**Kick-off: automatic pool cleaner, suction side**

Our hoses and pool fittings already sell to several pool brands. They now ask us for a floor cleaner for home pools that runs from the filter pump alone, with its hose in the box. We plan 50,000 a year. It sells in the lower middle of the market, so cost matters a great deal, but a head that sticks or falls over will come back to us.

Needs:
- It works on a pump that draws about 4 m³/h at 0.3 bar of suction, in pools up to 2 m deep. The hose must stay open if the inlet blocks and suction rises to 0.8 bar.
- It travels at 2 m/min or more, takes leaves and grit up to 4 mm, and doesn't hold itself fast to a smooth floor or stay in a corner.
- It sinks by itself and stands upright when the pump stops.
- It reaches 6.5 m from the suction point and joins standard 38 mm pool hose.
- Without its hose, the standing head is at most 650 mm long, 460 mm wide and 450 mm high, and weighs at most 2.5 kg. Nothing in the box is longer than 750 mm.
- People will lift it by anything they can reach. It takes 60 N along the hose, 30 N upwards on any small projecting part and 20 N upwards at the edge of whatever meets the walls.
- It runs four hours a day for six months a year, in chlorinated water and sun. Parts that wear last a season, and the owner changes them without tools.
- Each brand wants its own colour on a spot that shows from the poolside, without a new main mould.

We have a toolroom, machining, extrusion, injection and blow moulding, rubber presses, welding and an assembly hall. Our suppliers cover pressings, castings, springs, wire, seals, fasteners, small motors, electronics and packaging.

---

**What the pump gives us**

The pump gives 4 m³/h at 0.3 bar: 0.00111 m³/s × 30,000 Pa = 33 W. Moving the head takes far less. With a thrust of about 10 N, my estimate, 2 m/min needs 0.3 W. So power is plentiful, and the drive can be chosen for few parts and a clear passage.

A turbine with gears and walking feet would do it, but leaves and grit would pass through its blades, and it needs shafts and bearings. A rigid flapper is simpler, but it knocks on its seat several times a second. I choose a soft tube in the water's path that the flow pinches shut and suction pulls open again. Each closure checks the water in the hose, about 5.6 kg (7.2 m × 780 mm²), and the jerk hops the head forward. At 4 to 8 beats a second, 2 m/min needs hops of 4 to 8 mm.

**A tube that shuts itself**

The diaphragm is a TPU tube, 158 mm long with a 26 mm bore and a 2 mm wall. Its middle is flattened to a slit of 36 × 5.4 mm, about 170 mm². Water runs at 2.1 m/s in the round bore and at 6.5 m/s in the slit. There the pressure falls by roughly ½ × 1000 × 6.5² = 21 kPa, a large share of the 0.3 bar, so the soft walls close.

To reopen it, suction must reach the outside of the tube. It comes down between the inner and outer pipes and enters the chamber by six ports of 300 mm² in all. An adjusting nut on a 3 mm pitch draws the inner pipe up and sets the slit. Two keys keep the pipe from twisting the diaphragm and stop it at 4 mm of stretch.

Four hours a day for 180 days at 6 Hz is 15.6 million beats. This is the wearing part, so it sits in a cassette.

**Leaning at 45 degrees**

The cassette, swivel and hose spigot end 486 mm up the body axis from the foot flange, whose top is 28 mm above the floor. Upright, the head would be 514 mm high, over the 450 mm limit. Laid flat, it would reach 476 mm ahead of the foot's centre and 205 mm behind it, 681 mm against 650. At 45° it is 385 mm high and 561 mm long, and the hose pulls forwards as well as up.

**Gripping the floor without sticking**

A soft TPU disc, 410 mm across with a 3 mm sheet, holds the head down between hops. Its 38 fins rise at the edge, so it slides up onto low steps. The 101 mm hole is stretched over the foot's 124 mm sole and runs on a 100 mm neck with 0.5 mm of play, so the head can turn in the disc.

On a smooth floor the disc lies nearly sealed. Eight channels through the sole leave 6 mm clear under its hub, (7 × 16 + 26) × 6 = 830 mm². Three windows in the neck, on the hose side, about 490 mm² in all, feed the mouth from above the disc. With them, the mouth still draws water when the disc's own holes are shut.

**Sinking, and standing up**

The plastics nearly float. Two iron weights of about 0.2 kg each give 0.4 × 9.81 × 0.86 = 3.4 N under water, almost all of the head's estimated 3.6 N. About 370 cm³ of trapped air would cancel that, so the weight covers and the hub have slots that flood them.

The leaning body puts the centre of this force about 54 mm ahead of the foot's centre. The sole's front edge is at 58 mm. A 45 mm ball on the hose side of that centre lifts with 0.37 N. Without it the centre would lie at about 58 mm, right on the edge. The 12° of rock lets the ball rise in water.

The weights are sand cast, because their shape fills the wedge between tube and cover. They are galvanised and overmoulded with TPU. Bare iron would stain the pool.

**Getting out of corners**

A fixed bumper would catch in a corner. The deflector is a free-running PP ring, 357 mm across, and its front lies 150 mm ahead of the disc's edge, so it meets the wall first and rolls along it. It runs on an inclined flange of the hub, 116 mm across, with 0.8 mm of play. A welded keeper reaches 5 mm under the flange.

With 20 N at the rim, in line with a spoke, that spoke bends by 20 × 113 = 2,260 N mm at the hub. The ribbed section there sees about 17 MPa, around half of PP's yield. A button in one spoke carries the brand's colour.

**The hose and its swivel**

Sections 1 m long would break the 750 mm limit. Ours are 658 mm long and each adds 627 mm. Ten with the leader would reach 6.6 m, short of the 6.8 m that 6.5 m out and 2 m down take, so there are eleven and the reach is 7.2 m. They are blown in LDPE with their cuffs on, which saves separate ends and gluing. The parison is set to leave 1 mm of wall in the ribs and 1.3 mm in the plain cuffs.

An outlet tube turns between an acetal washer and a screwed cap, so hose twist doesn't steer the head. There are no cables.

**Moulds for 50,000 a year**

At this volume nearly every made piece is injection moulded. ABS goes where we cement or need stiffness: body, covers, hub, inner pipe, and the chamber with its collar. PP goes where a thread strips off its core, a piece snaps, or two pieces are spin-welded. ASA serves the white outlet and sleeve in the sun, and the exposed ABS, PP and LDPE are UV-stabilised. The large threads are round and 1 mm deep. On the 44 mm cap, stripping strains the PP by 1/21, or 5%, and no unscrewing core is needed.

We buy two 2.9 × 13 screws in 316 stainless steel, two EPDM O-rings (31 × 2.5 and 54 × 2) and the leader hose.

**Assembly, and a diaphragm changed by hand**

1. Press the jacketed weights into their covers, cement these round the body and add the screws. Snap on the foot.
2. Join diaphragm, inner pipe and retaining ring, and feed them into the chamber from below. Set the slit and lock it. Screw on the outer pipe.
3. Lower this cassette into the body and tighten the ribbed nut.
4. Lay the deflector on the hub's flange, weld the keeper into it from below and snap in the button. Slide the hub on, and add washer, outlet tube and cap.
5. Pin on the float, stretch on the disc, cement the sleeve and push on the hose.

To change the diaphragm, the owner undoes the ribbed nut, lifts out the neck and unscrews the cassette. With the lock ring and adjusting nut off, the diaphragm comes out through the collar.

**Check against the brief**

- Size: met, 561 × 410 × 385 mm against 650 × 460 × 450 mm. Mass: met, 2.0 kg of 2.5 kg. Longest item: met, 658 mm of 750 mm. Reach: met, 11 × 0.627 + 0.33 = 7.2 m, where 6.5 m out and 2 m down take 6.8 m. 38 mm joint: met, with a 38 mm male cuff and a 37.7 mm bore in the female one.
- Grit of 4 mm: the ways through are large enough, with 5.4 mm at the resting slit, 5.5 mm at the smallest disc holes and 6 mm under the hub. Leaves, and pick-up under the disc, are to be tested.
- Speed at 4 m³/h and 0.3 bar, corners, smooth floors and work at 2 m depth: to be tested in a tank.
- Sinking and standing: to be tested. The margin at the sole is only about 4 mm; if the weighed pieces use it up, the weights must move back. Out of the water the head tips onto its deflector. This stays open until the brands say whether it must stand on the deck too, which would need a sole that reaches further forward.
- 60 N on the hose: to be tested. The pushed joint is the weak link. Its grip grows with the wall of the cuffs: I estimate that it parts at 85 N wet with 1 mm, so at 85 × 1.3 = 110 N with 1.3 mm.
- 30 N on the ball: to be tested. The pivot pin sees about 150 N, or 4 MPa in shear, but I haven't calculated the arm and its lug. Both must be worked out before release, and so must the button's catch under the same pull.
- 20 N on the rim: to be tested. A spoke bears it at 17 MPa, but midway between spokes the 6.5 mm rim carries it alone over about 200 mm. Its bending and twist there are still to be calculated, and the rim made thicker if they come near PP's yield.
- 0.8 bar in the hose: to be tested. The ribs should bear 2.9 bar, and the leader's, with 0.7 mm of wall, about 2.9 × 0.7 = 2.0 bar, but I put plain cuffs with the same 1 mm of wall at only 0.6 to 1.1 bar. So every cuff, the bought leader's too, has 1.3 mm, which lifts the low end to 0.6 × 1.3^2.5 = 1.2 bar.
- A season's wear, in sun and chlorine: to be tested. Change without tools: no step needs one, but the hand forces are to be tested.
- Brand colour: met by the button, 34 mm across on top of a spoke and moulded apart from the deflector.
- Cost: not costed; pieces, moulds and assembly have to be priced before we order the moulds. Shallow threads and cuffs blown on with the hose keep the moulds simple. The price is 0.75 to 0.8 mm of overlap in the large threads, and a hose grip that depends on the blown wall. The cemented covers can't be opened to replace a weight.

design.py (build123d, millimetres) builds the pieces and their assembly, and ends with product, the parts list, where each made piece names the folder of its shop programs. Its other words: bodies: what moves as one, the first standing still; joins: how the copies of a body hold; joints: a tree, each at 0 in the pose drawn; holds_by: the pair that keeps a setting, or hand, or load; flexible: thin and springy; stops: copies that meet at the end of a range; rolls: how it runs on the floor; order: each copy with the way it comes from, and how far; show: about six seconds of the product at work; along: threaded on before the wire is fixed; beside: lies by the product; yearly: how many are made in a year; spec: the ratings, loads, sizes and flows of such a product. Part 1 of 2:

FILE: design.py
"""Suction-side diaphragm pool cleaner with its hose kit."""

import functools
import math

from build123d import *


# The body axis rises towards +y. A name that ends in _S is a station along it, from the top of the foot flange.
LEAN = 45
AXIS_Y = -10
FLANGE_Z = 28
WALL = 2.5
DRAFT = math.tan(math.radians(0.6))
PLAY = 0.3
GLUE_GAP = 0.1

# Round threads with 45 degree flanks, like a wide jar's: as deep as a PP nut strips off its core (1 mm, 5% of strain)
THREAD_DEPTH, SMALL_NUT_DEPTH, THREAD_GAP, FLANK_PLAY = 1, 0.8, 0.1, 0.25
BODY_THREAD, CHAMBER_THREAD, CAP_THREAD, INNER_THREAD = 72, 56, 44, 31
COARSE_PITCH, FINE_PITCH = 4, 3
# Pawls click into flutes in the springy mouth of each nut, so that the pulses can't shake it loose
PAWL_R, FLUTE_R, PAWL_BITE, FLUTE_DEPTH, PAWL_H = 1.2, 1.4, 0.45, 0.65, 2.3
NUT_PAWLS, CAP_FLUTES = 4, 12

# Disc
DISC_R, LOBE_R, NOTCH_R = 205, 184, 158
FINS, FIN_PHASE = 38, 2.5
FIN_ROOT_R, FIN_H, FIN_T, FIN_DRAFT = 154, 22, 4, 2
LOBE_TIP_W = 7
SHEET_T, RAMP_R = 3, 116
DISC_HUB_R, DISC_HUB_Z = 64, (6, 11)
HOLE_GROUPS, HOLE_PHASE, HOLE_FAN = 6, 47, 14.5
HOLE_D, HOLE_RADII = 5.5, (94, 119, 144)
BIG_HOLE_D, BIG_HOLE_R = 9, 81

# Foot
FOOT_AF, FOOT_LIP_AF, FOOT_Z, FOOT_EDGE_R = 128, 109, (22, 32), 2
FOOT_NECK_D, FOOT_BORE = 100, 89
SOLE_D, SOLE_T, SOLE_EDGE = 124, 5.5, 2  # wide enough to lie under the weight of the sunk head
# The channels part the sole into treads: 6 mm and 830 mm2 clear under the disc, 9 mm where it rides up on a stone
CHANNELS, CHANNEL_W, REAR_CHANNEL_W, CHANNEL_H = 8, 16, 26, 9
# Windows in the back of the neck feed the mouth from above the disc, which would otherwise suck itself fast to a smooth floor
WINDOWS, WINDOW_Z, WINDOW_R = [(-33.5, 13), (0, 32), (33.5, 13)], (12.5, 21.5), 2  # x and width: each lies over a channel
LUG_L, LUG_T, LUG_Z = 22, 5, 11.5

# Body
FLANGE_T, TONGUE_W, TONGUE_OUT = 3.5, 24, 2.5  # four tongues snap into the foot
BODY_D, BODY_TAPER = 64, 0.04
BODY_TOP_S = 210
SEAT_S, SEAT_D = 32.5, 47  # bulkhead that centres the cassette
MOUTH_D = 57
BODY_THREAD_S = 186
PEG_S, PEG_D, PEG_X = 50, 8, 40.5
KEY_W, KEY_H = 3, 4

# Cheeks: side outline (y, z) from the nose over the crown, down the back and over the lip of the foot
CHEEK = [(-35, 28), (58, 124), (110, 115), (117, 100), (53, 32.4), (34, 32.4), (34, 28)]
CHEEK_CROWN_R, CHEEK_EDGE_R = 45, 1.2
CHEEK_X, CHEEK_FLARE = 35, 0.26
CHEEK_NOSE, CHEEK_NOSE_WAY, CHEEK_NOSE_R = (28, -16, 47), (1, -0.8, -0.45), 25
CHEEK_BEVEL_X, CHEEK_BEVEL = (46, 59), 9
CHEEK_SCOOP, CHEEK_SCOOP_R = (76, 101, 27), 60  # the ball that hollows the rear edge of the flank
FLOOD_SLOTS, FLOOD_SLOT_W = [(111, 110, 40), (57, 37, 24), (33, 30, 28)], 6  # y, z and outer end: air out, water in, drain
EAR_S, EAR_OUT, EAR_D, EAR_L = (92, 126), 3.6, 7.4, (4, 10)  # screw ears under the belly
SCREW_D, SCREW_L, PILOT_D = 2.9, 13, 2.4
BELLY_RIB_H, BELLY_RIB_X, BELLY_RIB_OFF = 8, 41, 4.3

# Ballast: outline (below the axis, station)
WEIGHT = [(-8, 59), (26, 59), (33, 127), (16, 127), (-8, 102)]
WEIGHT_X, WEIGHT_PARTING_X, WEIGHT_CORNER_R = 28, 36.8, 4
JACKET, JACKET_PLAY, JACKET_CRUSH = 1.6, 0.5, 0.2  # its wall, its room from the body tube, and what the ribs are squeezed by
JACKET_PINS, JACKET_PIN_D = [(8, 70), (20, 100)], 2.5
POCKET_RIBS_S, POCKET_RIBS_Y, POCKET_RIB_T = (80, 108), (12, 22), 1.5

# Ribbed nut
NUT_S, NUT_D, NUT_ROOT_D = (152, 218), 82, 77.5
NUT_RIBS, NUT_RIB_W, NUT_HEM = 20, 5.5, 3
NUT_LIP_D, NUT_MOUTH_D, NUT_THREAD_S = 62, 74.3, 189

# Outer pipe
BELL_S, BELL_D, BELL_NECK_D, BELL_TOP_S = 189, 61.5, 56, 231
COLLAR_D, COLLAR_S = 70, 214
PIPE_D, PIPE_BORE, PIPE_TOP_S = 46.4, 38.2, 335
GUIDE_RIBS, GUIDE_RIB_T, GUIDE_TOP_S = 4, 1.5, 313
BLEED_W = 10
HUB_KEYS = 3  # at right angles, so that the hub goes on one way only

# Hub
HUB_S, HUB_LIP_T = (218.5, 317), 3
SKIRT_D, CONE_D = 72, (66, 55)
CONE_S = 240
RING_S, RING_OFF, RING_TILT = 269, -3, 5
TRACK_R, TRACK_Z, TRACK_BLEND_R = 58, (-3.8, -0.6), 1.5  # the flange that the deflector runs on
VENTS_S, VENT_Y, VENT_L, VENT_W = (283, 288.5, 294), 3, 13, 2.5

# Deflector
RIM_R, RIM_D = 175, 6.5
RIM_GROOVE_W = 2
SPOKES, SPOKE_T = 3, 3
SPOKE_EDGE = [(56, 16), (90, 12.5), (112, 14.5), (135, 23), (151, 39), (157, 58), (156, 78)]
RING_HUB_R, RING_SKIRT_Z, RING_TURN = (53, 62), -7, 2
RING_PLAY, RING_END_PLAY, KEEPER_R = 0.8, 0.7, 60.2
SPOKE_RIBS, SPOKE_RIB_T, SPOKE_RIB_PITCH, SPOKE_RIB_R = 5, 1.8, 4.4, (61, 90, 133)  # under each spoke
TABS, TAB_PHASE, TAB_W, TAB_T, TAB_H = 6, 10, 10, 2, 3
BUTTON_R, BUTTON_D, BUTTON_H = 149, 34, 6
BUTTON_HOLE, BUTTON_GRIP = 24, 3.25
BUTTON_PRONGS, BUTTON_PRONG_W = 4, 4.5

# Float: places are (below the axis, along the axis) from the pivot
PIVOT_S, PIVOT_Y = 281, -37.5
PIN_D, PIN_TIP_D, PIN_HEAD_D = 5.5, 4.7, 7
PIN_BARB, PIN_SLOT, PIN_BOSS_L = 0.55, (1.7, 5), 6
PIVOT_LUG_R, PIVOT_LUG_T, PIVOT_LUG_ROOT = 6, 6, (-6.5, 10)
ARM_POCKET = (-8.5, 15)
FLOAT_SWING = 12
BALL_AT, BALL_D, BALL_WALL = (-89.5, -11), 45, 1.8
ARM_TOP, ARM_BOTTOM = [(10, 18), (-28, 18.5), (-74, 1)], [(-74, -11), (-38, -8.5), (10, -15)]
ARM_W, ARM_WEB, ARM_BOX_W, ARM_BOX_H = (27, 12), 2.6, 14, 9
ARM_RIB_Y, ARM_RIB_W, ARM_RIB_T = (-18, -4), 18, 1.6

# Swivel
CAP_D, CAP_TOP_S = 49.5, 345
CAP_MOUTH_D = 45.1
OUTLET_S, OUTLET_D, OUTLET_BORE = 315, 38, 33.2
SHOULDER_D, SHOULDER_T, WASHER_T, END_PLAY = 42, 3.5, 2, 0.6
SHOULDER_S = PIPE_TOP_S + WASHER_T
SLEEVE_S, SLEEVE_BAND_D, SLEEVE_BAND_L, SLEEVE_D = (378, 455), 40, 14, 39
SOCKET_D, SOCKET_L = 35, 25

# Hose: 38 mm (1.5 in) pool hose. The male cuff and the sleeve's spigot have that size, and the female cuff goes over it
HOSE_L, HOSE_D, HOSE_PITCH = 660, 39.5, 4.5
HOSE_ROOT_D, HOSE_ROOT_W, HOSE_CREST_W, HOSE_CREST_R = 33.5, 1, 2.5, 1.5
HOSE_WALL, CUFF_WALL = 1, 1.3  # the ribs stiffen themselves; the plain cuffs need more wall to stay round under suction
LEADER_WALL, LEADER_CREST_W = 0.7, 2  # the inside of its ribs, which are limper than those of the sections
CUFF_JOINT_D, CUFF_GRIP = 38, 0.3
CUFF_D = CUFF_JOINT_D - CUFF_GRIP + 2 * CUFF_WALL
CUFF_L, CUFF_BAND_L, CUFF_BAND_D = 26, 12, 41.4
CUFF_BEAD_D, CUFF_BEAD_L, CUFF_TIP_D = 38.5, 5, 36.5  # the bead clicks into the hollow of the next band
CUFF_FLARE, CUFF_FLARE_L = 0.8, 5
LEADER_BENDS = [(6, 0.6), (18, 3), (39, 0.8)]  # grooves, and degrees of bend in each
HOSES, HOSE_HEADING, HOSE_FIRST, HOSE_STEP = 11, 34, (-325, 130), (-52, 56)

# Cassette
INLET_S, INLET_BORE = 22, 38
CHAMBER_S, CHAMBER_THREAD_S, CHAMBER_END_S = 48, 196, 207
PORTS, PORT_R, PORT_WEB = 6, (20.9, 24.1), 8  # 300 mm2 pass the 17 cm3 of a stroke at 8 Hz
SEAL_S, SEAL_BORE, SEAL_CORD, SEAL_GROOVE_W = 192.6, 54, 2, 3.2
DIAPHRAGM_S, DIAPHRAGM_BORE, DIAPHRAGM_WALL = (14, 172), 26, 2
DIAPHRAGM_FLANGE_D, DIAPHRAGM_MOUTH_D, DIAPHRAGM_NECK_D, DIAPHRAGM_BEAD_D = 46, 28, 35, 39.1
DIAPHRAGM_CUFF_D, DIAPHRAGM_LIP_D = 33.4, 34.4
DIAPHRAGM_GRIP, BEAD_GRIP = 0.4, 1.2  # the cuff is stretched so much over the pipe, and over its bead, where it seals
# Bore of the diaphragm: station, half width, half height, radius of the side folds
THROAT = [(38, 13, 13, 13), (52, 14, 10.5, 8), (68, 16.5, 5.8, 4), (84, 18, 2.7, 2.4), (98, 18, 2.8, 2.4), (116, 16.5, 7, 4.6),
          (134, 14, 11.5, 9.5), (150, 13, 13, 13)]
DIAPHRAGM_RIBS, DIAPHRAGM_RIB_PITCH, DIAPHRAGM_RIB_S = 5, 4.5, (110, 146)
INNER_S, INNER_D, INNER_BORE, INNER_WAIST_S = (154, 330), 29, 24, 205
INNER_BEAD_D, INNER_BEAD_L, INNER_RELIEF_D, INNER_STOP_D = 30.4, 5, 28.2, 33
INNER_THREAD_S = 207
INNER_KEY_W, INNER_KEY_L, STRETCH = 4, 14, 4  # the keys meet the chamber's end when the diaphragm is stretched so far
KEYWAY_S, KEYWAY_WALL = 195, 2
RETAINER_S, RETAINER_L, RETAINER_D, RETAINER_BORE = 161, 6, 37.4, 33.6
ADJUSTER_D, ADJUSTER_H, LOCK_H, GRIPS = 37.5, 10.5, 8.5, 12
ORING_CORD, ORING_SQUEEZED = 2.5, 2.2

AXIS = Location((0, AXIS_Y, FLANGE_Z), (LEAN - 90, 0, 0))
RING_IN_AXIS = Location((0, RING_OFF, RING_S), (90 - LEAN - RING_TILT, 0, 0))
BOTTOM = (Align.CENTER, Align.CENTER, Align.MIN)


def station(s):
    """The place at a station of the body axis."""
    return AXIS * Pos(0, 0, s)


def body_r(s):
    """Outer radius of the body tube."""
    return (BODY_D + BODY_TAPER * s) / 2


def cone_r(s):
    """Outer radius of the hub above its flange."""
    return (CONE_D[0] + (CONE_D[1] - CONE_D[0]) * (s - CONE_S) / (HUB_S[1] - CONE_S)) / 2


def outline(points, plane):
    """A polygon on a plane."""
    return Face(Wire.make_polygon([plane.from_local_coords(p) for p in points]))


def half_section(points, datum=0):
    """The section (radius, station) of a round piece whose origin lies at the datum."""
    return outline([(r, s - datum) for r, s in points], Plane.XZ)


def rod(s0, r0, s1, r1, datum=0):
    """The section of a plain or tapered rod."""
    return half_section([(0, s0), (r0, s0), (r1, s1), (0, s1)], datum)


def nut_r(major, depth):
    """Radius of a nut's drafted bore, so far before the inner end of its thread."""
    return major / 2 + THREAD_GAP + depth * DRAFT


def thread_ridge(major, pitch, start, turns, male, datum, depth=THREAD_DEPTH, pushed=1):
    """A right-hand round thread that begins at a station, in half turns; a nut is drawn tight, pushed up (1) or down (-1) against the male's flank."""
    r, way = major / 2, 1 if male else -1
    crest = r if male else nut_r(major, turns * pitch) - depth
    half = lambda at: pitch / 4 - FLANK_PLAY / 2 + way * (r - (THREAD_DEPTH - THREAD_GAP) / 2 - at)
    root, bend = crest - way * (depth + 0.15), crest - way * half(crest) * math.sqrt(0.5)
    low, low_bend, high_bend, high = [(at, 0, side * half(at)) for at, side in ((root, -1), (bend, -1), (bend, 1), (root, 1))]
    section = Face(Wire([Edge.make_line(low, low_bend), Edge.make_three_point_arc(low_bend, (crest, 0, 0), high_bend),
                         Edge.make_line(high_bend, high), Edge.make_line(high, low)]))
    ridge = Solid.sweep(section, Edge.make_helix(pitch, pitch / 2, r), is_frenet=True)
    phase = 17 + 360 * start / pitch + (0 if male else 180)
    first = start - datum + (0 if male else pushed * FLANK_PLAY)
    return [ridge.moved(Pos(0, 0, first + k * pitch / 2) * Rot(0, 0, phase + 180 * k)) for k in range(round(2 * turns))]


def octagon(across_flats, z):
    """The plan of the foot at a height."""
    r = across_flats / 2 / math.cos(math.pi / 8)
    return outline([(r * math.cos(a), r * math.sin(a)) for a in (math.pi * (k + 0.5) / 4 for k in range(8))], Plane.XY.offset(z))


def tongues(gap):
    """The plan of the flange's tongues, with a gap round them."""
    with BuildSketch(Plane.XY.offset(FLANGE_Z - FLANGE_T)) as plan:
        with PolarLocations(FOOT_LIP_AF / 2 + TONGUE_OUT + gap, 4):
            Rectangle(2 * TONGUE_OUT, TONGUE_W + 2 * gap, align=(Align.MAX, Align.CENTER))
    return plan.sketch


def inset(points, by):
    """A clockwise polygon with each side moved in by its own distance."""
    sides = []
    for a, b, d in zip(points, points[1:] + points[:1], by):
        length = math.dist(a, b)
        nx, ny = (b[1] - a[1]) / length, (a[0] - b[0]) / length
        sides.append((nx, ny, nx * a[0] + ny * a[1] + d))
    return [((c * w - f * v) / (u * w - t * v), (u * f - t * c) / (u * w - t * v))
            for (u, v, c), (t, w, f) in zip(sides[-1:] + sides[:-1], sides)]


# ---------------------------------------------------------------- disc and foot

def disc_fin():
    """One upswept fin of the disc, on the x axis."""
    side = [(FIN_ROOT_R - 4, 1), (LOBE_R - 1, 1), (LOBE_R + 1, 1), (DISC_R, FIN_H - 3.5), (DISC_R - 0.6, FIN_H - 1),
            (DISC_R - 3, FIN_H), (DISC_R - 7, FIN_H - 0.6)]
    top = FIN_T / 2 - FIN_H * math.tan(math.radians(FIN_DRAFT))
    with BuildPart() as fin:
        extrude(outline(side[:1] + side[2:], Plane.XZ), FIN_T, both=True)
        extrude(outline([(-FIN_T / 2, 0), (FIN_T / 2, 0), (top, FIN_H + 1), (-top, FIN_H + 1)], Plane.YZ), DISC_R + 1, dir=(1, 0, 0),
                mode=Mode.INTERSECT)
    return fin.part


def make_disc():
    """Soft sealing disc: a perforated sheet with a lobed edge and a fin on each lobe."""
    low, high = DISC_HUB_Z
    bore = FOOT_NECK_D / 2 + 0.5
    step = 360 / FINS
    tip = math.degrees(LOBE_TIP_W / 2 / LOBE_R)
    star = [(r * math.cos(math.radians(FIN_PHASE + k * step + a)), r * math.sin(math.radians(FIN_PHASE + k * step + a)))
            for k in range(FINS) for r, a in ((LOBE_R, -tip), (LOBE_R, tip), (NOTCH_R - 2.5, step / 2))]
    fin = disc_fin()
    with BuildPart() as disc:
        with BuildSketch(Plane.XZ):
            with BuildLine():
                Polyline((RAMP_R, SHEET_T), (DISC_R, SHEET_T), (DISC_R, 0), (RAMP_R, 0))
                TangentArc((RAMP_R, 0), (DISC_HUB_R, low - 1), tangent=(-1, 0))
                Polyline((DISC_HUB_R, low - 1), (DISC_HUB_R - 1, low), (bore + 1, low), (bore, low + 1), (bore, high - 1), (bore + 1, high),
                         (DISC_HUB_R - 1, high), (DISC_HUB_R + 1, high - 2.5))
                TangentArc((RAMP_R, SHEET_T), (DISC_HUB_R + 1, high - 2.5), tangent=(-1, 0))
            make_face()
        revolve(axis=Axis.Z)
        with BuildSketch() as plan:
            Polygon(*star, align=None)
            fillet([v for v in plan.vertices() if math.hypot(v.X, v.Y) < NOTCH_R], 2.5)
            for turn in (-HOLE_FAN, 0, HOLE_FAN):
                for r in HOLE_RADII[:2 if turn else 3]:
                    with PolarLocations(r, HOLE_GROUPS, HOLE_PHASE + turn):
                        Circle(HOLE_D / 2, mode=Mode.SUBTRACT)
            with PolarLocations(BIG_HOLE_R, HOLE_GROUPS, HOLE_PHASE + 180 / HOLE_GROUPS):
                Circle(BIG_HOLE_D / 2, mode=Mode.SUBTRACT)
        extrude(amount=high + 1, both=True, mode=Mode.INTERSECT)
        with PolarLocations(0, FINS, FIN_PHASE):
            add(fin)
    return disc.part


def sole_section():
    """The section of the foot's sole and of the neck that the disc runs on."""
    r, neck, top = SOLE_D / 2, FOOT_NECK_D / 2, FOOT_Z[0] + 1
    return half_section([(0, 0), (r - SOLE_EDGE, 0), (r, SOLE_EDGE), (r, SOLE_T - 0.8), (r - 0.8, SOLE_T), (neck, SOLE_T), (neck, top), (0, top)])


def foot_bore():
    """The section of the foot's mouth."""
    r, top = FOOT_BORE / 2, FLANGE_Z - FLANGE_T
    return half_section([(0, 0), (r + 2.5, 0), (r + 0.4, 2), (r, top), (0, top)])


def foot_windows():
    """The water's way through the back of the neck, between the disc and the octagon."""
    low, high = WINDOW_Z
    with BuildPart() as windows:
        with BuildSketch(Plane.XZ.offset(-FOOT_NECK_D / 2 - 1)):
            for x, width in WINDOWS:
                with Locations((x, (low + high) / 2)):
                    RectangleRounded(width, high - low, WINDOW_R)
        extrude(amount=FOOT_NECK_D / 2, taper=0.6)
    return windows.part


def make_foot():
    """Soft foot: its octagon grips the body flange, and the disc runs between its sole and its two lugs."""
    low, high = FOOT_Z
    with BuildPart() as foot:
        extrude(octagon(FOOT_AF, low), high - low)
        fillet(foot.edges(), FOOT_EDGE_R)
        extrude(octagon(FOOT_LIP_AF, FLANGE_Z - FLANGE_T), high, mode=Mode.SUBTRACT)
        fillet(foot.faces().sort_by(Axis.Z)[-1].inner_wires()[0].edges(), 1)
        extrude(tongues(0.2), FLANGE_T, mode=Mode.SUBTRACT)
        revolve(sole_section(), Axis.Z)
        revolve(foot_bore(), Axis.Z, mode=Mode.SUBTRACT)
        add(foot_windows(), mode=Mode.SUBTRACT)
        with BuildSketch(Plane.XY.offset(LUG_Z)):
            with GridLocations(FOOT_AF - LUG_T - 3, 1, 2, 1):
                RectangleRounded(LUG_T, LUG_L, 1.5)
        extrude(amount=low - LUG_Z + 1)
        with BuildSketch():  # water channels in the sole, the rear one wider
            with PolarLocations(FOOT_NECK_D / 2, CHANNELS):
                Rectangle(SOLE_D - FOOT_BORE, CHANNEL_W)
            with Locations((0, FOOT_NECK_D / 2)):
                Rectangle(REAR_CHANNEL_W, SOLE_D - FOOT_BORE)
        extrude(amount=CHANNEL_H, taper=3, mode=Mode.SUBTRACT)
    return foot.part


# ---------------------------------------------------------------- body, cheeks and ballast

def roof(half, top, plane):
    """A section that falls from a ridge at x = 0 to both sides, for draft."""
    return outline([(-half, top - 10), (half, top - 10), (half, top - half * DRAFT), (0, top), (-half, top - half * DRAFT)], plane)


def body_flange():
    """The octagonal flange of the body, standing level."""
    with BuildPart() as flange:
        extrude(octagon(FOOT_LIP_AF - 0.1, FLANGE_Z - FLANGE_T), FLANGE_T)
        extrude(tongues(0), FLANGE_T)
        extrude(roof(FOOT_AF / 2, FLANGE_Z, Plane.XZ), FOOT_AF, both=True, mode=Mode.INTERSECT)
    return flange.part


def make_body():
    """Inclined body tube, along z, with the foot flange, the cassette's bulkhead and the thread for the nut."""
    start, seat = -BODY_D, SEAT_S - WALL
    root = BODY_THREAD / 2 - THREAD_DEPTH
    top_bore = body_r(NUT_S[0]) - WALL + (BODY_TOP_S - NUT_S[0]) * DRAFT
    sole = Plane(AXIS.inverse() * Pos(0, 0, FLANGE_Z - FLANGE_T))
    flange = body_flange().moved(AXIS.inverse())
    with BuildPart() as body:
        revolve(half_section([(0, start), (body_r(start), start), (body_r(NUT_S[0]), NUT_S[0]), (root, BODY_THREAD_S - COARSE_PITCH),
                              (root, BODY_TOP_S - 0.3), (root - 0.3, BODY_TOP_S), (0, BODY_TOP_S)]), Axis.Z)
        split(bisect_by=sole.offset(FLANGE_T - 0.6), keep=Keep.TOP)
        add(flange)
        for side in (1, -1):  # hollow pegs for the cheeks
            with BuildSketch(Plane((side * BODY_D / 4, 0, PEG_S), z_dir=(side, 0, 0))):
                Circle(PEG_D / 2 + (PEG_X - BODY_D / 4) * DRAFT)
            extrude(amount=PEG_X - BODY_D / 4, taper=0.6)
            with BuildSketch(Plane((side * PEG_X, 0, PEG_S), z_dir=(-side, 0, 0))):
                Circle(PEG_D / 4)
            extrude(amount=PEG_X - body_r(PEG_S), taper=1, mode=Mode.SUBTRACT)
        revolve(half_section([(0, start), (MOUTH_D / 2 + (seat - start) * DRAFT, start), (MOUTH_D / 2, seat), (SEAT_D / 2, seat),
                              (SEAT_D / 2, SEAT_S - 0.6), (SEAT_D / 2 + 0.6, SEAT_S), (body_r(SEAT_S) - WALL, SEAT_S),
                              (body_r(NUT_S[0]) - WALL, NUT_S[0]), (top_bore, BODY_TOP_S - 0.5), (top_bore + 0.3, BODY_TOP_S),
                              (0, BODY_TOP_S)]), Axis.Z, mode=Mode.SUBTRACT)
        with Locations((0, top_bore, BODY_TOP_S)):  # clocks the outer pipe
            Box(KEY_W + PLAY, 10, 2 * KEY_H + 1, mode=Mode.SUBTRACT)
        with BuildSketch(Plane.XY.offset(NUT_S[0] + 1)):  # pawls for the ribbed nut
            with PolarLocations(NUT_MOUTH_D / 2 + PAWL_BITE - 2.2, NUT_PAWLS):
                SlotOverall(4.4, 2 * PAWL_R)
        extrude(amount=PAWL_H)
        add(thread_ridge(BODY_THREAD, COARSE_PITCH, BODY_THREAD_S, 4.5, True, 0))
    return body.part


def cheek_section(x, wall, bevel=0):
    """The side outline of a cheek at a distance from the middle."""
    back = wall + max(x, 0) * DRAFT
    points = inset(CHEEK, [back + bevel] * 2 + [back] * (len(CHEEK) - 2))
    face = outline(points, Plane.YZ.offset(x))
    return face.fillet_2d(CHEEK_CROWN_R - back - bevel, [face.vertices().sort_by_distance((x, *points[1]))[0]])


def cheek_flank(wall):
    """The flaring side of the right cheek, moved in by a wall."""
    return Plane((CHEEK_X, 0, FLANGE_Z), z_dir=(1, 0, -CHEEK_FLARE)).offset(-wall)


def cheek_scoop(wall):
    """The ball that hollows the rear edge of the right cheek, grown by a wall."""
    return Solid.make_sphere(CHEEK_SCOOP_R + wall).moved(Pos(CHEEK_SCOOP))


@functools.cache
def cheek_form(wall):
    """The right cheek as a solid, or with a wall the room in it."""
    flank, nose = cheek_flank(wall), Plane(CHEEK_NOSE, z_dir=CHEEK_NOSE_WAY).offset(-wall)
    with BuildPart() as plan:
        Box(200, 400, 300, align=BOTTOM)
        split(bisect_by=flank, keep=Keep.BOTTOM)
        split(bisect_by=nose, keep=Keep.BOTTOM)
        fillet([e for e in plan.edges() if flank.contains(e.center(), 0.01) and nose.contains(e.center(), 0.01)], CHEEK_NOSE_R - wall)
    with BuildPart() as form:
        loft([cheek_section(0, wall), cheek_section(CHEEK_BEVEL_X[0] - wall / 3, wall),
              cheek_section(CHEEK_BEVEL_X[1] - wall / 3, wall, CHEEK_BEVEL)], ruled=True)
        add(plan.part, mode=Mode.INTERSECT)
        add(cheek_scoop(wall), mode=Mode.SUBTRACT)
        if not wall:
            fillet([e for e in form.edges() if min(v.X for v in e.vertices()) > 1 and e.center().Z > FOOT_Z[1] + 2], CHEEK_EDGE_R)
    return form.part


def tube_room(gap):
    """The body tube, in place, with a gap round it."""
    return Solid.revolve(rod(-BODY_D, body_r(-BODY_D) + gap, NUT_S[0], body_r(NUT_S[0]) + gap), 360, Axis.Z).moved(AXIS * Rot(0, 0, 180))


def belly(s):
    """A plane across x on the underside of the cheeks at a station; its x runs up the belly and its y into the cheek."""
    a, b = Vector(0, *CHEEK[4]), Vector(0, *CHEEK[3])
    s0, s1 = ((AXIS.inverse() * Pos(p)).position.Z for p in (a, b))
    return Plane(a + (b - a) * (s - s0) / (s1 - s0), x_dir=b - a, z_dir=(1, 0, 0))


def weight_blank(skin):
    """The outline of the right weight under a skin, drafted both ways from its parting."""
    with BuildPart() as blank:
        with BuildSketch(Plane.YZ.offset(WEIGHT_PARTING_X)) as plan:
            Polygon(*inset(WEIGHT[::-1], [-skin] * len(WEIGHT))[::-1], align=None)
            fillet(plan.vertices(), WEIGHT_CORNER_R + skin)
        extrude(plan.sketch, CHEEK_BEVEL_X[1] - WEIGHT_PARTING_X + 1, taper=1.5)
        extrude(plan.sketch, WEIGHT_X - skin - WEIGHT_PARTING_X, taper=1.5)
    return blank.part


def weight_form(skin, gap):
    """The right weight under a skin, between the cheek's flank and a gap round the body tube."""
    back = WALL + JACKET - skin
    with BuildPart() as form:
        add(weight_blank(skin))
        split(bisect_by=Plane(AXIS.inverse() * cheek_flank(back).location), keep=Keep.BOTTOM)
        add(cheek_scoop(back + 0.3).moved(AXIS.inverse()), mode=Mode.SUBTRACT)
        add(tube_room(gap).moved(AXIS.inverse()), mode=Mode.SUBTRACT)
    return form.part


def flood_slots():
    """Slots in the back and the bottom of a cheek: it floods at once when it is sunk, and drains when it is lifted."""
    with BuildPart() as slots:
        for y, z, end in FLOOD_SLOTS:
            with BuildSketch(Plane.YZ):
                with Locations((y, z)):
                    Circle(FLOOD_SLOT_W / 2 + end * DRAFT)
            extrude(amount=end, taper=0.6)
    return slots.part


def pocket_ribs():
    """Ribs on the inside of the flank that grip the weight's jacket on all four sides."""
    low, high = WEIGHT_PARTING_X + 0.5, CHEEK_BEVEL_X[1]
    with BuildPart() as ribs:
        with BuildSketch(Plane.YZ.offset(low)):
            with Locations(*[(0, s) for s in POCKET_RIBS_S]):
                Rectangle(2 * BODY_D, POCKET_RIB_T)
            with Locations(*[(y, 0) for y in POCKET_RIBS_Y]):
                Rectangle(POCKET_RIB_T, NUT_S[0], align=(Align.CENTER, Align.MIN))
        extrude(amount=high - low, taper=-0.6)
        add(weight_blank(JACKET - JACKET_CRUSH), mode=Mode.SUBTRACT)
    return ribs.part.moved(AXIS) & cheek_form(WALL / 2)


def cheek(ear_l, hole_d):
    """A half shell that closes over its weight and is solvent-cemented to the body, on its peg and all along the tube."""
    peg = Plane(station(PEG_S).position, z_dir=(1, 0, 0))
    form, room = cheek_form(0), cheek_form(WALL)
    with BuildPart() as socket:
        with BuildSketch(peg.offset(BODY_D / 4)):
            Circle(PEG_D / 2 + 2)
        extrude(amount=CHEEK_X, taper=-0.6)
        with BuildSketch(peg.offset(BODY_D / 4)):
            Circle(PEG_D / 2 + GLUE_GAP + (PEG_X - BODY_D / 4) * DRAFT)
        extrude(amount=PEG_X + 1.5 - BODY_D / 4, taper=0.6, mode=Mode.SUBTRACT)
        split(bisect_by=cheek_flank(WALL / 2), keep=Keep.BOTTOM)
    with BuildPart() as shell:
        add(form)
        with BuildSketch(belly(EAR_S[0])):
            with Locations((BELLY_RIB_OFF, BELLY_RIB_H)):
                Rectangle(2.2, 2 * BELLY_RIB_H, align=(Align.CENTER, Align.MAX))
        extrude(amount=BELLY_RIB_X, taper=0.6)
        add(room, mode=Mode.SUBTRACT)
        add(socket.part)
        add(pocket_ribs())
        for s in EAR_S:
            with BuildSketch(belly(s)):
                with Locations((0, -EAR_OUT)):
                    Circle(EAR_D / 2)
                    Rectangle(EAR_D, EAR_OUT + 1, align=(Align.CENTER, Align.MIN))
            extrude(amount=ear_l, taper=0.6)
        for s in EAR_S:
            with BuildSketch(belly(s)):
                with Locations((0, -EAR_OUT)):
                    Circle(hole_d / 2)
            extrude(amount=ear_l, taper=0.6, mode=Mode.SUBTRACT)
        add(flood_slots(), mode=Mode.SUBTRACT)
        add(tube_room(GLUE_GAP), mode=Mode.SUBTRACT)
    return shell.part


def make_right_cheek():
    """Right weight cover, with the pilot holes."""
    return cheek(EAR_L[1], PILOT_D)


def make_left_cheek():
    """Left weight cover, under the screw heads."""
    return mirror(cheek(EAR_L[0], SCREW_D + PLAY), Plane.YZ)


def make_right_weight():
    """Iron ballast, galvanised and then sealed in its jacket."""
    return weight_form(0, JACKET_PLAY + JACKET)


def make_left_weight():
    """The same ballast for the left cheek."""
    return mirror(make_right_weight(), Plane.YZ)


def make_right_jacket():
    """Soft watertight skin, moulded over the weight; two ribs press on the body tube and hold it down in the cheek's pocket."""
    with BuildPart() as jacket:
        with Locations(*[(0, 0, s) for s in POCKET_RIBS_S]):
            Box(2 * BODY_D, 2 * BODY_D, JACKET)
        add(weight_form(JACKET / 2, -JACKET_CRUSH), mode=Mode.INTERSECT)
        add(weight_form(JACKET, JACKET_PLAY))
        add(make_right_weight(), mode=Mode.SUBTRACT)
        with BuildSketch(Plane.YZ):  # left by the pins that hold the weight in the mould; a drop of polyurethane seals each
            with Locations(*JACKET_PINS):
                Circle(JACKET_PIN_D / 2)
        extrude(amount=BODY_D, mode=Mode.SUBTRACT)
    return jacket.part


def make_left_jacket():
    """The same skin on the left weight."""
    return mirror(make_right_jacket(), Plane.YZ)


def make_ribbed_nut():
    """Service nut that draws the outer pipe and its cassette into the body."""
    low, top = NUT_S
    root, turns = NUT_ROOT_D / 2, 3.5
    bore = lambda s: (nut_r(BODY_THREAD, NUT_THREAD_S + turns * COARSE_PITCH - s), s)
    rise = top - low - NUT_HEM
    with BuildSketch() as rib:
        Rectangle(3.6, NUT_RIB_W + rise * DRAFT, align=(Align.MAX, Align.CENTER))
        fillet(rib.vertices().group_by(Axis.X)[-1], 1.4)
    with BuildPart() as nut:
        with BuildSketch(Plane.XY.offset(NUT_HEM)):
            with PolarLocations(NUT_D / 2, NUT_RIBS):
                add(rib.sketch)
        extrude(amount=rise, taper=0.6)
        revolve(half_section([(0, low), (NUT_D, low), (NUT_D, top - 2.5), (NUT_D / 2, top - 2.5), (root - 1.5, top),
                              (0, top)], low), Axis.Z, mode=Mode.INTERSECT)
        revolve(half_section([(NUT_MOUTH_D / 2 + 0.3, low), (root - 0.2, low), (root, low + NUT_HEM), (root - rise * DRAFT, top - 0.6),
                              (root - 1.3, top), (NUT_LIP_D / 2, top), (NUT_LIP_D / 2 + 0.05, COLLAR_S + 0.6),
                              (NUT_LIP_D / 2 + 0.6, COLLAR_S), (COLLAR_D / 2 + 0.7, COLLAR_S), bore(NUT_THREAD_S + turns * COARSE_PITCH + 1),
                              bore(NUT_THREAD_S), (NUT_MOUTH_D / 2, low + 0.6)], low), Axis.Z)
        with BuildSketch():  # flutes in the mouth
            with PolarLocations(NUT_MOUTH_D / 2 + FLUTE_DEPTH - FLUTE_R, NUT_RIBS):
                Circle(FLUTE_R)
        extrude(amount=PAWL_H + 2, taper=1, mode=Mode.SUBTRACT)
        add(thread_ridge(BODY_THREAD, COARSE_PITCH, NUT_THREAD_S, turns, False, low))
    return nut.part


# ---------------------------------------------------------------- cassette

def make_inlet_collar():
    """Nose of the cassette. It holds the mouth of the diaphragm, which comes out through it with its ring and pipe."""
    bore, nose, knee = INLET_BORE / 2, SEAT_D / 2 - PLAY, SEAT_S + 4
    spigot = chamber_r(CHAMBER_S) - WALL - GLUE_GAP
    with BuildPart() as collar:
        revolve(half_section([(bore + 0.5, INLET_S), (nose - 0.9, INLET_S), (nose - 0.2, INLET_S + 0.8), (nose, knee),
                              (spigot + WALL, CHAMBER_S - WALL), (spigot + WALL, CHAMBER_S), (spigot, CHAMBER_S),
                              (spigot - 8 * DRAFT, CHAMBER_S + 8), (spigot - 0.6, CHAMBER_S + 8.6), (spigot - 2.2, CHAMBER_S + 8.6),
                              (spigot - 2.4, CHAMBER_S - 2), (bore + 0.2, knee - 2), (bore, INLET_S + 0.5)], INLET_S), Axis.Z)
    return collar.part


def chamber_r(s):
    """Outer radius of the cassette chamber."""
    return CHAMBER_THREAD / 2 - THREAD_DEPTH + (CHAMBER_THREAD_S - s) * DRAFT


def make_chamber():
    """Cassette chamber. A slotted socket keys the inner pipe; ports let the suction between the pipes reach round the diaphragm."""
    top, plate, thread, hole = BODY_TOP_S, CHAMBER_END_S, chamber_r(CHAMBER_THREAD_S), INNER_THREAD / 2 + PLAY
    lands = [p for s in (SEAL_S - SEAL_GROOVE_W / 2 - 1.7, SEAL_S + SEAL_GROOVE_W / 2)
             for p in ((chamber_r(s), s), (thread + 1.2, s + 0.2), (thread + 1.2, s + 1.5), (chamber_r(s + 1.7), s + 1.7))]
    with BuildPart() as chamber:
        revolve(half_section([(chamber_r(CHAMBER_S) - WALL + 0.4, CHAMBER_S), (chamber_r(CHAMBER_S), CHAMBER_S), *lands,
                              (thread, top - 0.6), (thread - 0.4, top), (hole, top), (hole + 0.15, KEYWAY_S + 0.5), (hole + 0.6, KEYWAY_S),
                              (hole + KEYWAY_WALL, KEYWAY_S), (hole + KEYWAY_WALL + 0.2, plate), (chamber_r(plate) - WALL, plate),
                              (chamber_r(CHAMBER_S + 0.4) - WALL, CHAMBER_S + 0.4)], CHAMBER_S), Axis.Z)
        with BuildSketch(Plane.XY.offset(top - CHAMBER_S)):
            Circle(PORT_R[1])
            Circle(PORT_R[0], mode=Mode.SUBTRACT)
            with PolarLocations(PORT_R[0], PORTS):
                Rectangle(PORT_WEB, PORT_WEB, mode=Mode.SUBTRACT)
        extrude(amount=plate - top - 0.5, mode=Mode.SUBTRACT)
        with BuildSketch(Plane.XY.offset(plate - CHAMBER_S)):
            Rectangle(INNER_KEY_W + PLAY, 2 * (hole + KEYWAY_WALL + 1))
        extrude(amount=KEYWAY_S - plate, taper=-1, mode=Mode.SUBTRACT)
        add(thread_ridge(CHAMBER_THREAD, FINE_PITCH, CHAMBER_THREAD_S + 2, 3, True, CHAMBER_S))
    return chamber.part


def oval(a, b, fold, z):
    """A section of four arcs, with half width a, half height b, and a radius at its two ends."""
    centre = a - fold
    lip = (centre ** 2 + b ** 2 - fold ** 2) / (2 * (b - fold)) if centre else b
    turn = math.atan2(lip - b, centre) if centre else math.pi / 4
    x, y = centre + fold * math.cos(turn), fold * math.sin(turn)
    points = [(x, -y), (a, 0), (x, y), (0, b), (-x, y), (-a, 0), (-x, -y), (0, -b), (x, -y)]
    return Face(Wire([Edge.make_three_point_arc(*[(*p, z) for p in points[k:k + 3]]) for k in range(0, 8, 2)]))


@functools.cache
def throat_form(wall):
    """The flattened middle of the diaphragm: its bore, or with a wall its outside."""
    sections = [oval(a + wall, b + wall, fold + wall, s - DIAPHRAGM_S[0]) for s, a, b, fold in THROAT]
    with BuildPart() as form:
        loft(sections)
    return form.part


def pipe_bead(r, crest):
    """The outline of the bead on the end of the inner pipe, with a ramp on both sides."""
    low = INNER_S[0]
    return [(r - 0.4, low), (crest, low + INNER_BEAD_L - 2), (crest, low + INNER_BEAD_L - 1), (r, low + INNER_BEAD_L)]


def make_diaphragm():
    """Pulse valve of 70 Shore A: a soft tube that the flow pinches shut and the suction round it pulls open."""
    low, top = DIAPHRAGM_S
    bore, mouth, bead = DIAPHRAGM_BORE / 2, DIAPHRAGM_MOUTH_D / 2, DIAPHRAGM_BEAD_D / 2
    skin, neck, flange = bore + DIAPHRAGM_WALL, DIAPHRAGM_NECK_D / 2, DIAPHRAGM_FLANGE_D / 2
    cuff, lip, seat = DIAPHRAGM_CUFF_D / 2, DIAPHRAGM_LIP_D / 2, RETAINER_S + RETAINER_L + 0.2
    grip, groove = (INNER_D - DIAPHRAGM_GRIP) / 2, (INNER_BEAD_D - BEAD_GRIP) / 2
    first, last = THROAT[0][0], THROAT[-1][0]
    seals = [p for s in (INLET_S + 1.5, INLET_S + 4.5, INLET_S + 7.5) for p in ((neck, s), (bead, s + 0.5), (bead, s + 1.5), (neck, s + 2))]
    outside, inside = throat_form(DIAPHRAGM_WALL), throat_form(0)
    with BuildPart() as diaphragm:
        add(outside)
        with BuildSketch(Plane.XZ):  # ribs that keep the outlet from folding
            with Locations((0, sum(DIAPHRAGM_RIB_S) / 2 - low)):
                with GridLocations(DIAPHRAGM_RIB_PITCH, 1, DIAPHRAGM_RIBS, 1):
                    Rectangle(DIAPHRAGM_WALL, DIAPHRAGM_RIB_S[1] - DIAPHRAGM_RIB_S[0])
        ribs = extrude(amount=skin, both=True, taper=0.6, mode=Mode.PRIVATE)
        add(ribs & Solid.make_cylinder(skin - 0.3, top - low))
        add(inside, mode=Mode.SUBTRACT)
        # The mouth: a flange too thick to roll into the collar at full vacuum, and three sealing ribs
        revolve(half_section([(mouth + 1.5, low), (bead - 0.5, low), (flange, INLET_S - 3), (flange, INLET_S), (neck, INLET_S), *seals,
                              (neck, SEAT_S), (skin, first), (bore, first), (mouth - 0.2, SEAT_S), (mouth, low + 1.5)], low), Axis.Z)
        # The cuff: a groove inside for the pipe's bead, and one outside for the ring, behind a lip that ducks into the pipe's relief
        revolve(half_section([(bore, last), (skin, last), (lip + 0.4, INNER_S[0] + 1), (lip + 0.4, RETAINER_S), (cuff, RETAINER_S),
                              (cuff, seat), (lip, seat + 0.2), (lip, seat + 1), (cuff - 0.6, top), (grip + 0.5, top), (grip, top - 1),
                              *pipe_bead(grip, groove)[::-1], (bore, INNER_S[0])], low), Axis.Z)
    return diaphragm.part


def make_retaining_ring():
    """Slides down the inner pipe and clicks onto the cuff, which then can't lift over the bead; it barely squeezes."""
    bore = RETAINER_BORE / 2
    with BuildPart() as ring:
        revolve(half_section([(bore + 0.5, 0), (RETAINER_D / 2, 0), (RETAINER_D / 2 - 0.1, RETAINER_L), (bore + 0.1, RETAINER_L),
                              (bore, RETAINER_L - 0.3), (bore + 0.05, 1)]), Axis.Z)
    return ring.part


def make_inner_pipe():
    """Pipe from the diaphragm to the swivel: a bead and a stop for the cuff, two keys, and a thread for the adjusting nut."""
    low, top = INNER_S
    r, bore, relief, collar = INNER_D / 2, INNER_BORE / 2, INNER_RELIEF_D / 2, INNER_STOP_D / 2
    stop, seat = DIAPHRAGM_S[1], RETAINER_S + RETAINER_L
    with BuildPart() as pipe:
        with Locations((0, 0, CHAMBER_END_S - STRETCH - INNER_KEY_L / 2 - low)):
            Box(INNER_KEY_W, INNER_STOP_D - 0.4, INNER_KEY_L)
        chamfer(pipe.edges().filter_by(Axis.Y).group_by(Axis.Z)[-1], 0.8)
        revolve(half_section([(0, low), *pipe_bead(r, INNER_BEAD_D / 2), (r, seat - 1), (relief, seat), (relief, stop), (collar, stop + 0.1),
                              (collar, stop + 2), (r, stop + 4), (r, top - 0.5), (r - 0.4, top), (0, top)], low), Axis.Z)
        revolve(half_section([(0, low), (bore + (INNER_WAIST_S - low) * DRAFT, low), (bore, INNER_WAIST_S),
                              (bore + (top - INNER_WAIST_S) * DRAFT, top), (0, top)], low), Axis.Z, mode=Mode.SUBTRACT)
        add(thread_ridge(INNER_THREAD, FINE_PITCH, INNER_THREAD_S, 7.5, True, low))
    return pipe.part


def grip_ring(section, height, ridge):
    """A threaded ring on the inner pipe, with finger ribs."""
    with BuildPart() as ring:
        with BuildSketch():
            with PolarLocations(ADJUSTER_D / 2 + 0.3, GRIPS):
                Circle(1.4)
            Circle(ADJUSTER_D / 2 - 0.4, mode=Mode.SUBTRACT)
        extrude(amount=height, taper=1)
        revolve(half_section(section), Axis.Z)
        add(ridge)
    return ring.part


def make_adjusting_nut():
    """Draws the keyed inner pipe up and so sets the slit of the diaphragm; the O-ring lies in its face."""
    bore, mouth, r = nut_r(INNER_THREAD, 0), nut_r(INNER_THREAD, ADJUSTER_H - ORING_SQUEEZED), ADJUSTER_D / 2
    ridge = thread_ridge(INNER_THREAD, FINE_PITCH, BODY_TOP_S + ORING_SQUEEZED + 2, 1.5, False, BODY_TOP_S, SMALL_NUT_DEPTH, -1)
    return grip_ring([(bore + 3.1, 0), (r + 1.3, 0), (r + 1.2, ORING_SQUEEZED + 1), (r, ORING_SQUEEZED + 2.5), (r - 0.1, ADJUSTER_H),
                      (bore + 0.5, ADJUSTER_H), (bore, ADJUSTER_H - 0.5), (mouth, ORING_SQUEEZED),
                      (bore + 3, ORING_SQUEEZED)], ADJUSTER_H, ridge)


def make_lock_ring():
    """Jams the adjusting nut; the ribs of the outer pipe hold both down on the chamber."""
    bore, mouth, r = nut_r(INNER_THREAD, 0), nut_r(INNER_THREAD, LOCK_H), ADJUSTER_D / 2
    ridge = thread_ridge(INNER_THREAD, FINE_PITCH, BODY_TOP_S + ADJUSTER_H + 1.7, 1.5, False, BODY_TOP_S + ADJUSTER_H, SMALL_NUT_DEPTH)
    return grip_ring([(bore + 0.5, 0), (r, 0), (r - 0.1, LOCK_H), (bore + 0.5, LOCK_H), (bore, LOCK_H - 0.5), (mouth, 0.5)], LOCK_H, ridge)


def make_o_ring():
    """O-ring 31 x 2.5 of 50 Shore A: no seal, but a cushion and brake under the adjusting nut."""
    with BuildPart() as ring:
        Torus((INNER_THREAD + ORING_CORD) / 2, ORING_CORD / 2)
    return ring.part


def make_cassette_seal():
    """O-ring 54 x 2 that keeps the pool out of the suction between the chamber and the outer pipe."""
    with BuildPart() as ring:
        Torus((SEAL_BORE + SEAL_CORD) / 2, SEAL_CORD / 2)
    return ring.part


# ---------------------------------------------------------------- neck

def make_outer_pipe():
    """Carries the cassette below and the swivel above; the ribbed nut clamps its collar."""
    bell, neck, start, turns = BELL_D / 2, BELL_NECK_D / 2, CHAMBER_THREAD_S + 2.5, 3
    thread = lambda s: (nut_r(CHAMBER_THREAD, start + turns * FINE_PITCH - s), s)
    ledge, bore = HUB_S[1] - HUB_LIP_T, PIPE_BORE / 2
    waist, root = BELL_TOP_S + 6, CAP_THREAD / 2 - THREAD_DEPTH
    entry, stop = (SEAL_BORE + 1.5 * SEAL_CORD) / 2, BODY_TOP_S + ADJUSTER_H + LOCK_H
    with BuildPart() as guides:  # their ends stop the lock ring, and their edges centre the inner pipe
        with BuildSketch(Plane.XY.offset(stop - BELL_S)):
            with PolarLocations(INNER_D / 2, GUIDE_RIBS, 45):
                Rectangle(neck - INNER_D / 2, GUIDE_RIB_T, align=(Align.MIN, Align.CENTER))
        extrude(amount=GUIDE_TOP_S - stop, taper=-0.6)
        revolve(half_section([(INNER_THREAD / 2 + 0.7, stop), (neck - 1.5, stop), (bore + 2, waist), (bore + 1, GUIDE_TOP_S),
                              (INNER_D / 2 + PLAY, GUIDE_TOP_S)], BELL_S), Axis.Z, mode=Mode.INTERSECT)
    with BuildPart() as pipe:
        revolve(half_section([(entry + 0.6, BELL_S), (bell - 0.3, BELL_S), (bell, BODY_TOP_S), (COLLAR_D / 2, BODY_TOP_S),
                              (COLLAR_D / 2, COLLAR_S - 1), (COLLAR_D / 2 - 0.5, COLLAR_S), (neck + 0.2, COLLAR_S), (neck, BELL_TOP_S),
                              (PIPE_D / 2 + (ledge - waist) * DRAFT, waist), (PIPE_D / 2, ledge), (CAP_THREAD / 2, ledge),
                              (CAP_THREAD / 2, HUB_S[1] - PLAY), (root, HUB_S[1] - PLAY), (root, PIPE_TOP_S), (bore + 0.5, PIPE_TOP_S),
                              (bore + 0.25, PIPE_TOP_S - 0.4), (bore, GUIDE_TOP_S), (bore + (PIPE_TOP_S - waist) * DRAFT, waist - 1),
                              (neck - 2.8, BELL_TOP_S - 1.5), (neck - 2.5, BODY_TOP_S), thread(BODY_TOP_S), thread(CHAMBER_THREAD_S + 1),
                              (entry, CHAMBER_THREAD_S), (entry + 0.1, BELL_S + 1.2)], BELL_S), Axis.Z)
        add(guides.part)
        # A notch at the top of the collar lets the air round the cassette out, under the nut's lip and into the hub
        for s, r, width in ((BODY_TOP_S, bell + 0.2, BLEED_W), (COLLAR_S, neck + 0.5, BLEED_W + PLAY)):
            with BuildSketch(Plane.XY.offset(s - BELL_S)):
                with Locations((0, -r)):
                    Rectangle(width, BLEED_W, align=(Align.CENTER, Align.MAX))
        loft(mode=Mode.SUBTRACT)
        with BuildSketch(Plane.XY.offset(BODY_TOP_S - BELL_S)):  # pilot ribs in the body; the long one is the key
            with PolarLocations(bell + 0.6, 3, 90):
                Rectangle(3, KEY_W)
            with Locations((0, COLLAR_D / 2 - 2.6)):
                Rectangle(KEY_W, 4.8)
        extrude(amount=-KEY_H, taper=1)
        with BuildSketch(Plane.XY.offset(ledge - BELL_S)):  # keys that clock the hub
            with PolarLocations(PIPE_D / 2 - 1.1, HUB_KEYS, -90, 90 * HUB_KEYS):
                Rectangle(1.8, 2 * KEY_W)
        extrude(amount=HUB_LIP_T - PLAY)
        with BuildSketch(Plane.XY.offset(ledge - BELL_S)):  # pawls for the swivel cap
            with PolarLocations(CAP_MOUTH_D / 2 + PAWL_BITE - PAWL_R, 2, 90):
                Circle(PAWL_R - 0.05)
        extrude(amount=HUB_LIP_T + PAWL_H)
        add(thread_ridge(CHAMBER_THREAD, FINE_PITCH, start, turns, False, BELL_S))
        add(thread_ridge(CAP_THREAD, FINE_PITCH, HUB_S[1] + 3, 4, True, BELL_S))
    return pipe.part


def track_plane(z):
    """A plane parallel to the deflector, in the coordinates of the hub."""
    return Plane(Pos(0, 0, -HUB_S[0]) * RING_IN_AXIS).offset(z)

def hub_room():
    """Section of the room in the hub's cone."""
    low, top = HUB_S
    return half_section([(0, low), (cone_r(low) - WALL, low), (cone_r(top - HUB_LIP_T) - WALL, top - HUB_LIP_T),
                         (CAP_THREAD / 2 + 0.5, top - HUB_LIP_T), (CAP_THREAD / 2 + 0.15, top - HUB_LIP_T + 0.4),
                         (CAP_THREAD / 2 + 0.15, top), (0, top)], low)


def make_hub():
    """Neck shell with the slanted flange for the deflector, the lug for the float and the flood vents."""
    low, top = HUB_S
    under, over = TRACK_Z
    skirt = SKIRT_D / 2
    with BuildPart() as lower:
        revolve(rod(low, skirt, top, skirt + (top - low) * DRAFT, low), Axis.Z)
        revolve(rod(low, skirt - WALL + 0.2, top, skirt - WALL + 0.2 - (top - low) * DRAFT, low), Axis.Z, mode=Mode.SUBTRACT)
        split(bisect_by=track_plane(under + 1), keep=Keep.BOTTOM)
    with BuildPart() as upper:
        revolve(rod(low, cone_r(low), top, cone_r(top), low), Axis.Z)
        fillet(upper.edges().sort_by(Axis.Z)[-1], 2)
        split(bisect_by=track_plane(over - 1), keep=Keep.TOP)
    with BuildPart() as envelope:
        revolve(rod(low, skirt - 1.5, top, skirt - 1.5, low), Axis.Z)
        split(bisect_by=track_plane(under + 1), keep=Keep.BOTTOM)
        revolve(rod(low, cone_r(low) - 1.5, top, cone_r(top) - 1.5, low), Axis.Z)
    with BuildPart() as fins:  # they centre the skirt on the outer pipe
        with BuildSketch():
            with PolarLocations(BELL_NECK_D / 2 + 0.5, 3, 270):
                Rectangle(8, 1.2, align=(Align.MIN, Align.CENTER))
        extrude(amount=top - low, taper=-0.6)
        add(envelope.part, mode=Mode.INTERSECT)
    with BuildPart() as hub:
        with BuildSketch(track_plane(under)):
            Circle(TRACK_R)
        extrude(amount=over - under)
        chamfer(hub.edges().filter_by(GeomType.CIRCLE).sort_by(Axis.Z)[-1], 0.8)
        extrude(roof(TRACK_R + 1, over, Plane(track_plane(0).location * Rot(90, 0, 0))), TRACK_R + 1, both=True, mode=Mode.INTERSECT)
        add(upper.part)
        fillet(hub.edges(Select.NEW), TRACK_BLEND_R)
        add(lower.part)
        with BuildSketch(Plane.YZ):  # lug for the float
            with Locations((PIVOT_Y, PIVOT_S - low)):
                Circle(PIVOT_LUG_R)
                reach = -PIVOT_Y - cone_r(PIVOT_S) + 1.5
                Polygon((0, 0.5 - PIVOT_LUG_R), *[(reach, s) for s in PIVOT_LUG_ROOT], (0, PIVOT_LUG_R - 0.5), align=None)
                Circle(PIN_D / 2 + 0.2, mode=Mode.SUBTRACT)
        extrude(amount=PIVOT_LUG_T / 2, both=True, taper=1)
        revolve(hub_room(), Axis.Z, mode=Mode.SUBTRACT)
        add(fins.part)
        with BuildSketch(Plane.XY.offset(top - low)):  # notches for the keys of the outer pipe
            with PolarLocations(PIPE_D / 2 - 1.5, HUB_KEYS, -90, 90 * HUB_KEYS):
                Rectangle(3, 2 * KEY_W + PLAY)
        extrude(amount=-HUB_LIP_T - 0.5, mode=Mode.SUBTRACT)
        with BuildSketch(Plane.YZ):
            with Locations(*[(VENT_Y, s - low) for s in VENTS_S]):
                SlotOverall(VENT_L, VENT_W)
        extrude(amount=skirt - 2, both=True, mode=Mode.SUBTRACT)
    return hub.part


def make_deflector():
    """Three-spoke bumper ring; its hub and the keeper make a channel that runs round the hub's flange."""
    inner, outer = RING_HUB_R
    under, over = TRACK_Z
    face, skirt, rebate = over + 0.1, TRACK_R + RING_PLAY, under - RING_END_PLAY
    edge = [(u, -v) for u, v in SPOKE_EDGE]
    with BuildSketch() as spoke:
        with BuildLine():
            Spline(*SPOKE_EDGE)
            Spline(*edge)
            Line(SPOKE_EDGE[0], edge[0])
            ThreePointArc(SPOKE_EDGE[-1], (math.hypot(*SPOKE_EDGE[-1]), 0), edge[-1])
        make_face()
        Circle(outer - 1, mode=Mode.SUBTRACT)
    with BuildPart() as ribs:
        with BuildSketch(Plane.XY.offset(-SPOKE_T / 2)):
            with PolarLocations(SPOKE_RIB_R[0], SPOKES, 90):
                with Locations(*[(0, (k - (SPOKE_RIBS - 1) / 2) * SPOKE_RIB_PITCH) for k in range(SPOKE_RIBS)]):
                    Rectangle(SPOKE_RIB_R[2] - SPOKE_RIB_R[0], SPOKE_RIB_T, align=(Align.MIN, Align.CENTER))
        extrude(amount=RING_SKIRT_Z + SPOKE_T / 2, taper=1)
        revolve(half_section([(SPOKE_RIB_R[1], RING_SKIRT_Z), (SPOKE_RIB_R[1], -RIM_R), (RIM_R, -RIM_R), (RIM_R, 0)]), Axis.Z,
                mode=Mode.SUBTRACT)
    with BuildPart() as deflector:
        Torus(RIM_R, RIM_D / 2)
        with BuildSketch(Plane.XY.offset(-SPOKE_T / 2)):
            with PolarLocations(0, SPOKES, 90):
                add(spoke.sketch)
            with Locations((0, BUTTON_R)):
                Circle(BUTTON_HOLE / 2, mode=Mode.SUBTRACT)
        extrude(amount=SPOKE_T)
        revolve(half_section([(RIM_R - RIM_GROOVE_W / 2 - 0.2, -RIM_D), (RIM_R + RIM_GROOVE_W / 2 + 0.2, -RIM_D),
                              (RIM_R + RIM_GROOVE_W / 2, 0), (RIM_R - RIM_GROOVE_W / 2, 0)]), Axis.Z, mode=Mode.SUBTRACT)
        with Locations((0, 0, -RIM_D / 2 + 0.5)):  # flat lands on both sides of the groove
            Cylinder(RIM_R + RIM_D, RIM_D, align=(Align.CENTER, Align.CENTER, Align.MAX), mode=Mode.SUBTRACT)
        revolve(half_section([(inner, face), (skirt, face), (skirt + 0.1, rebate), (KEEPER_R, rebate), (KEEPER_R, RING_SKIRT_Z + 0.5),
                              (KEEPER_R + 0.3, RING_SKIRT_Z), (outer - 0.15, RING_SKIRT_Z), (outer, face),
                              (outer, SPOKE_T / 2), (outer - 0.5, SPOKE_T / 2 + 0.5), (inner + 1, SPOKE_T / 2 + 0.5),
                              (inner, SPOKE_T / 2 - 0.5)]), Axis.Z)
        add(ribs.part)
    return deflector.part


def make_deflector_keeper():
    """Ring under the hub's flange, spin-welded into the deflector by its six dogs; the 0.3 mm that melts is left off."""
    inner, top = RING_HUB_R[0], TRACK_Z[0] - RING_END_PLAY
    with BuildPart() as keeper:
        revolve(half_section([(inner, RING_SKIRT_Z), (KEEPER_R, RING_SKIRT_Z), (KEEPER_R, top - 0.3), (KEEPER_R - 0.3, top),
                              (inner + 0.5, top), (inner, top - 0.5)]), Axis.Z)
        with BuildSketch(Plane.XY.offset(RING_SKIRT_Z)):
            with PolarLocations(KEEPER_R - TAB_T / 2 - 0.4, TABS, TAB_PHASE):
                RectangleRounded(TAB_T, TAB_W, 0.8)
        extrude(amount=-TAB_H, taper=3)
    return keeper.part


def make_button():
    """Domed button in the rear spoke; its prongs snap through under a thumb."""
    r, stem = BUTTON_D / 2, BUTTON_HOLE / 2 - 0.05
    with BuildPart() as button:
        with BuildSketch(Plane.XZ):
            with BuildLine():
                Polyline((r, 2), (r, 0), (stem, 0), (stem, -BUTTON_GRIP), (stem + 0.45, -BUTTON_GRIP), (stem + 0.45, -BUTTON_GRIP - 0.5),
                         (stem - 0.5, -SPOKE_T - 3), (stem - 1.3, -SPOKE_T - 3), (stem - 1.5, BUTTON_H - 4))
                TangentArc((0, BUTTON_H - WALL), (stem - 1.5, BUTTON_H - 4), tangent=(1, 0))
                Line((0, BUTTON_H - WALL), (0, BUTTON_H))
                TangentArc((0, BUTTON_H), (r, 2), tangent=(1, 0))
            make_face()
        revolve(axis=Axis.Z)
        with BuildSketch():  # gaps that part the stem into prongs
            Circle(stem + 1)
            with PolarLocations(0, BUTTON_PRONGS):
                Rectangle(r, BUTTON_PRONG_W, align=(Align.MIN, Align.CENTER), mode=Mode.SUBTRACT)
        extrude(amount=-SPOKE_T - 4, taper=-1, mode=Mode.SUBTRACT)
    return button.part


def arm_side(x, wall):
    """The side outline of the float arm at a distance from its middle, less a wall."""
    plane = Plane.YZ.offset(x)
    top = [plane.from_local_coords((y, z - wall)) for y, z in ARM_TOP]
    bottom = [plane.from_local_coords((y, z + wall)) for y, z in ARM_BOTTOM]
    return Face(Wire([Edge.make_three_point_arc(*top), Edge.make_line(top[2], bottom[0]), Edge.make_three_point_arc(*bottom),
                      Edge.make_line(bottom[2], top[0])]))


def neck_at_stop(swing, more=0):
    """The hub's cone as the float arm meets it after a swing."""
    cone = Solid.revolve(rod(CONE_S, cone_r(CONE_S) + more, HUB_S[1], cone_r(HUB_S[1]) + more), 360, Axis.Z)
    return cone.moved(Rot(swing, 0, 0) * Pos(0, -PIVOT_Y, -PIVOT_S))


def lug_pocket(more=0):
    """The pocket in the float arm that hides the hub's lug."""
    mouth = ARM_TOP[0][0] + 1
    with BuildPart() as pocket:
        with BuildSketch(Plane((0, mouth, sum(ARM_POCKET) / 2), x_dir=(1, 0, 0), z_dir=(0, -1, 0))):
            Rectangle(PIVOT_LUG_T + 0.8 + 2 * more, ARM_POCKET[1] - ARM_POCKET[0] + 2 * more)
        extrude(amount=mouth + PIVOT_LUG_R + 0.6 + more, taper=0.6)
    return pocket.part
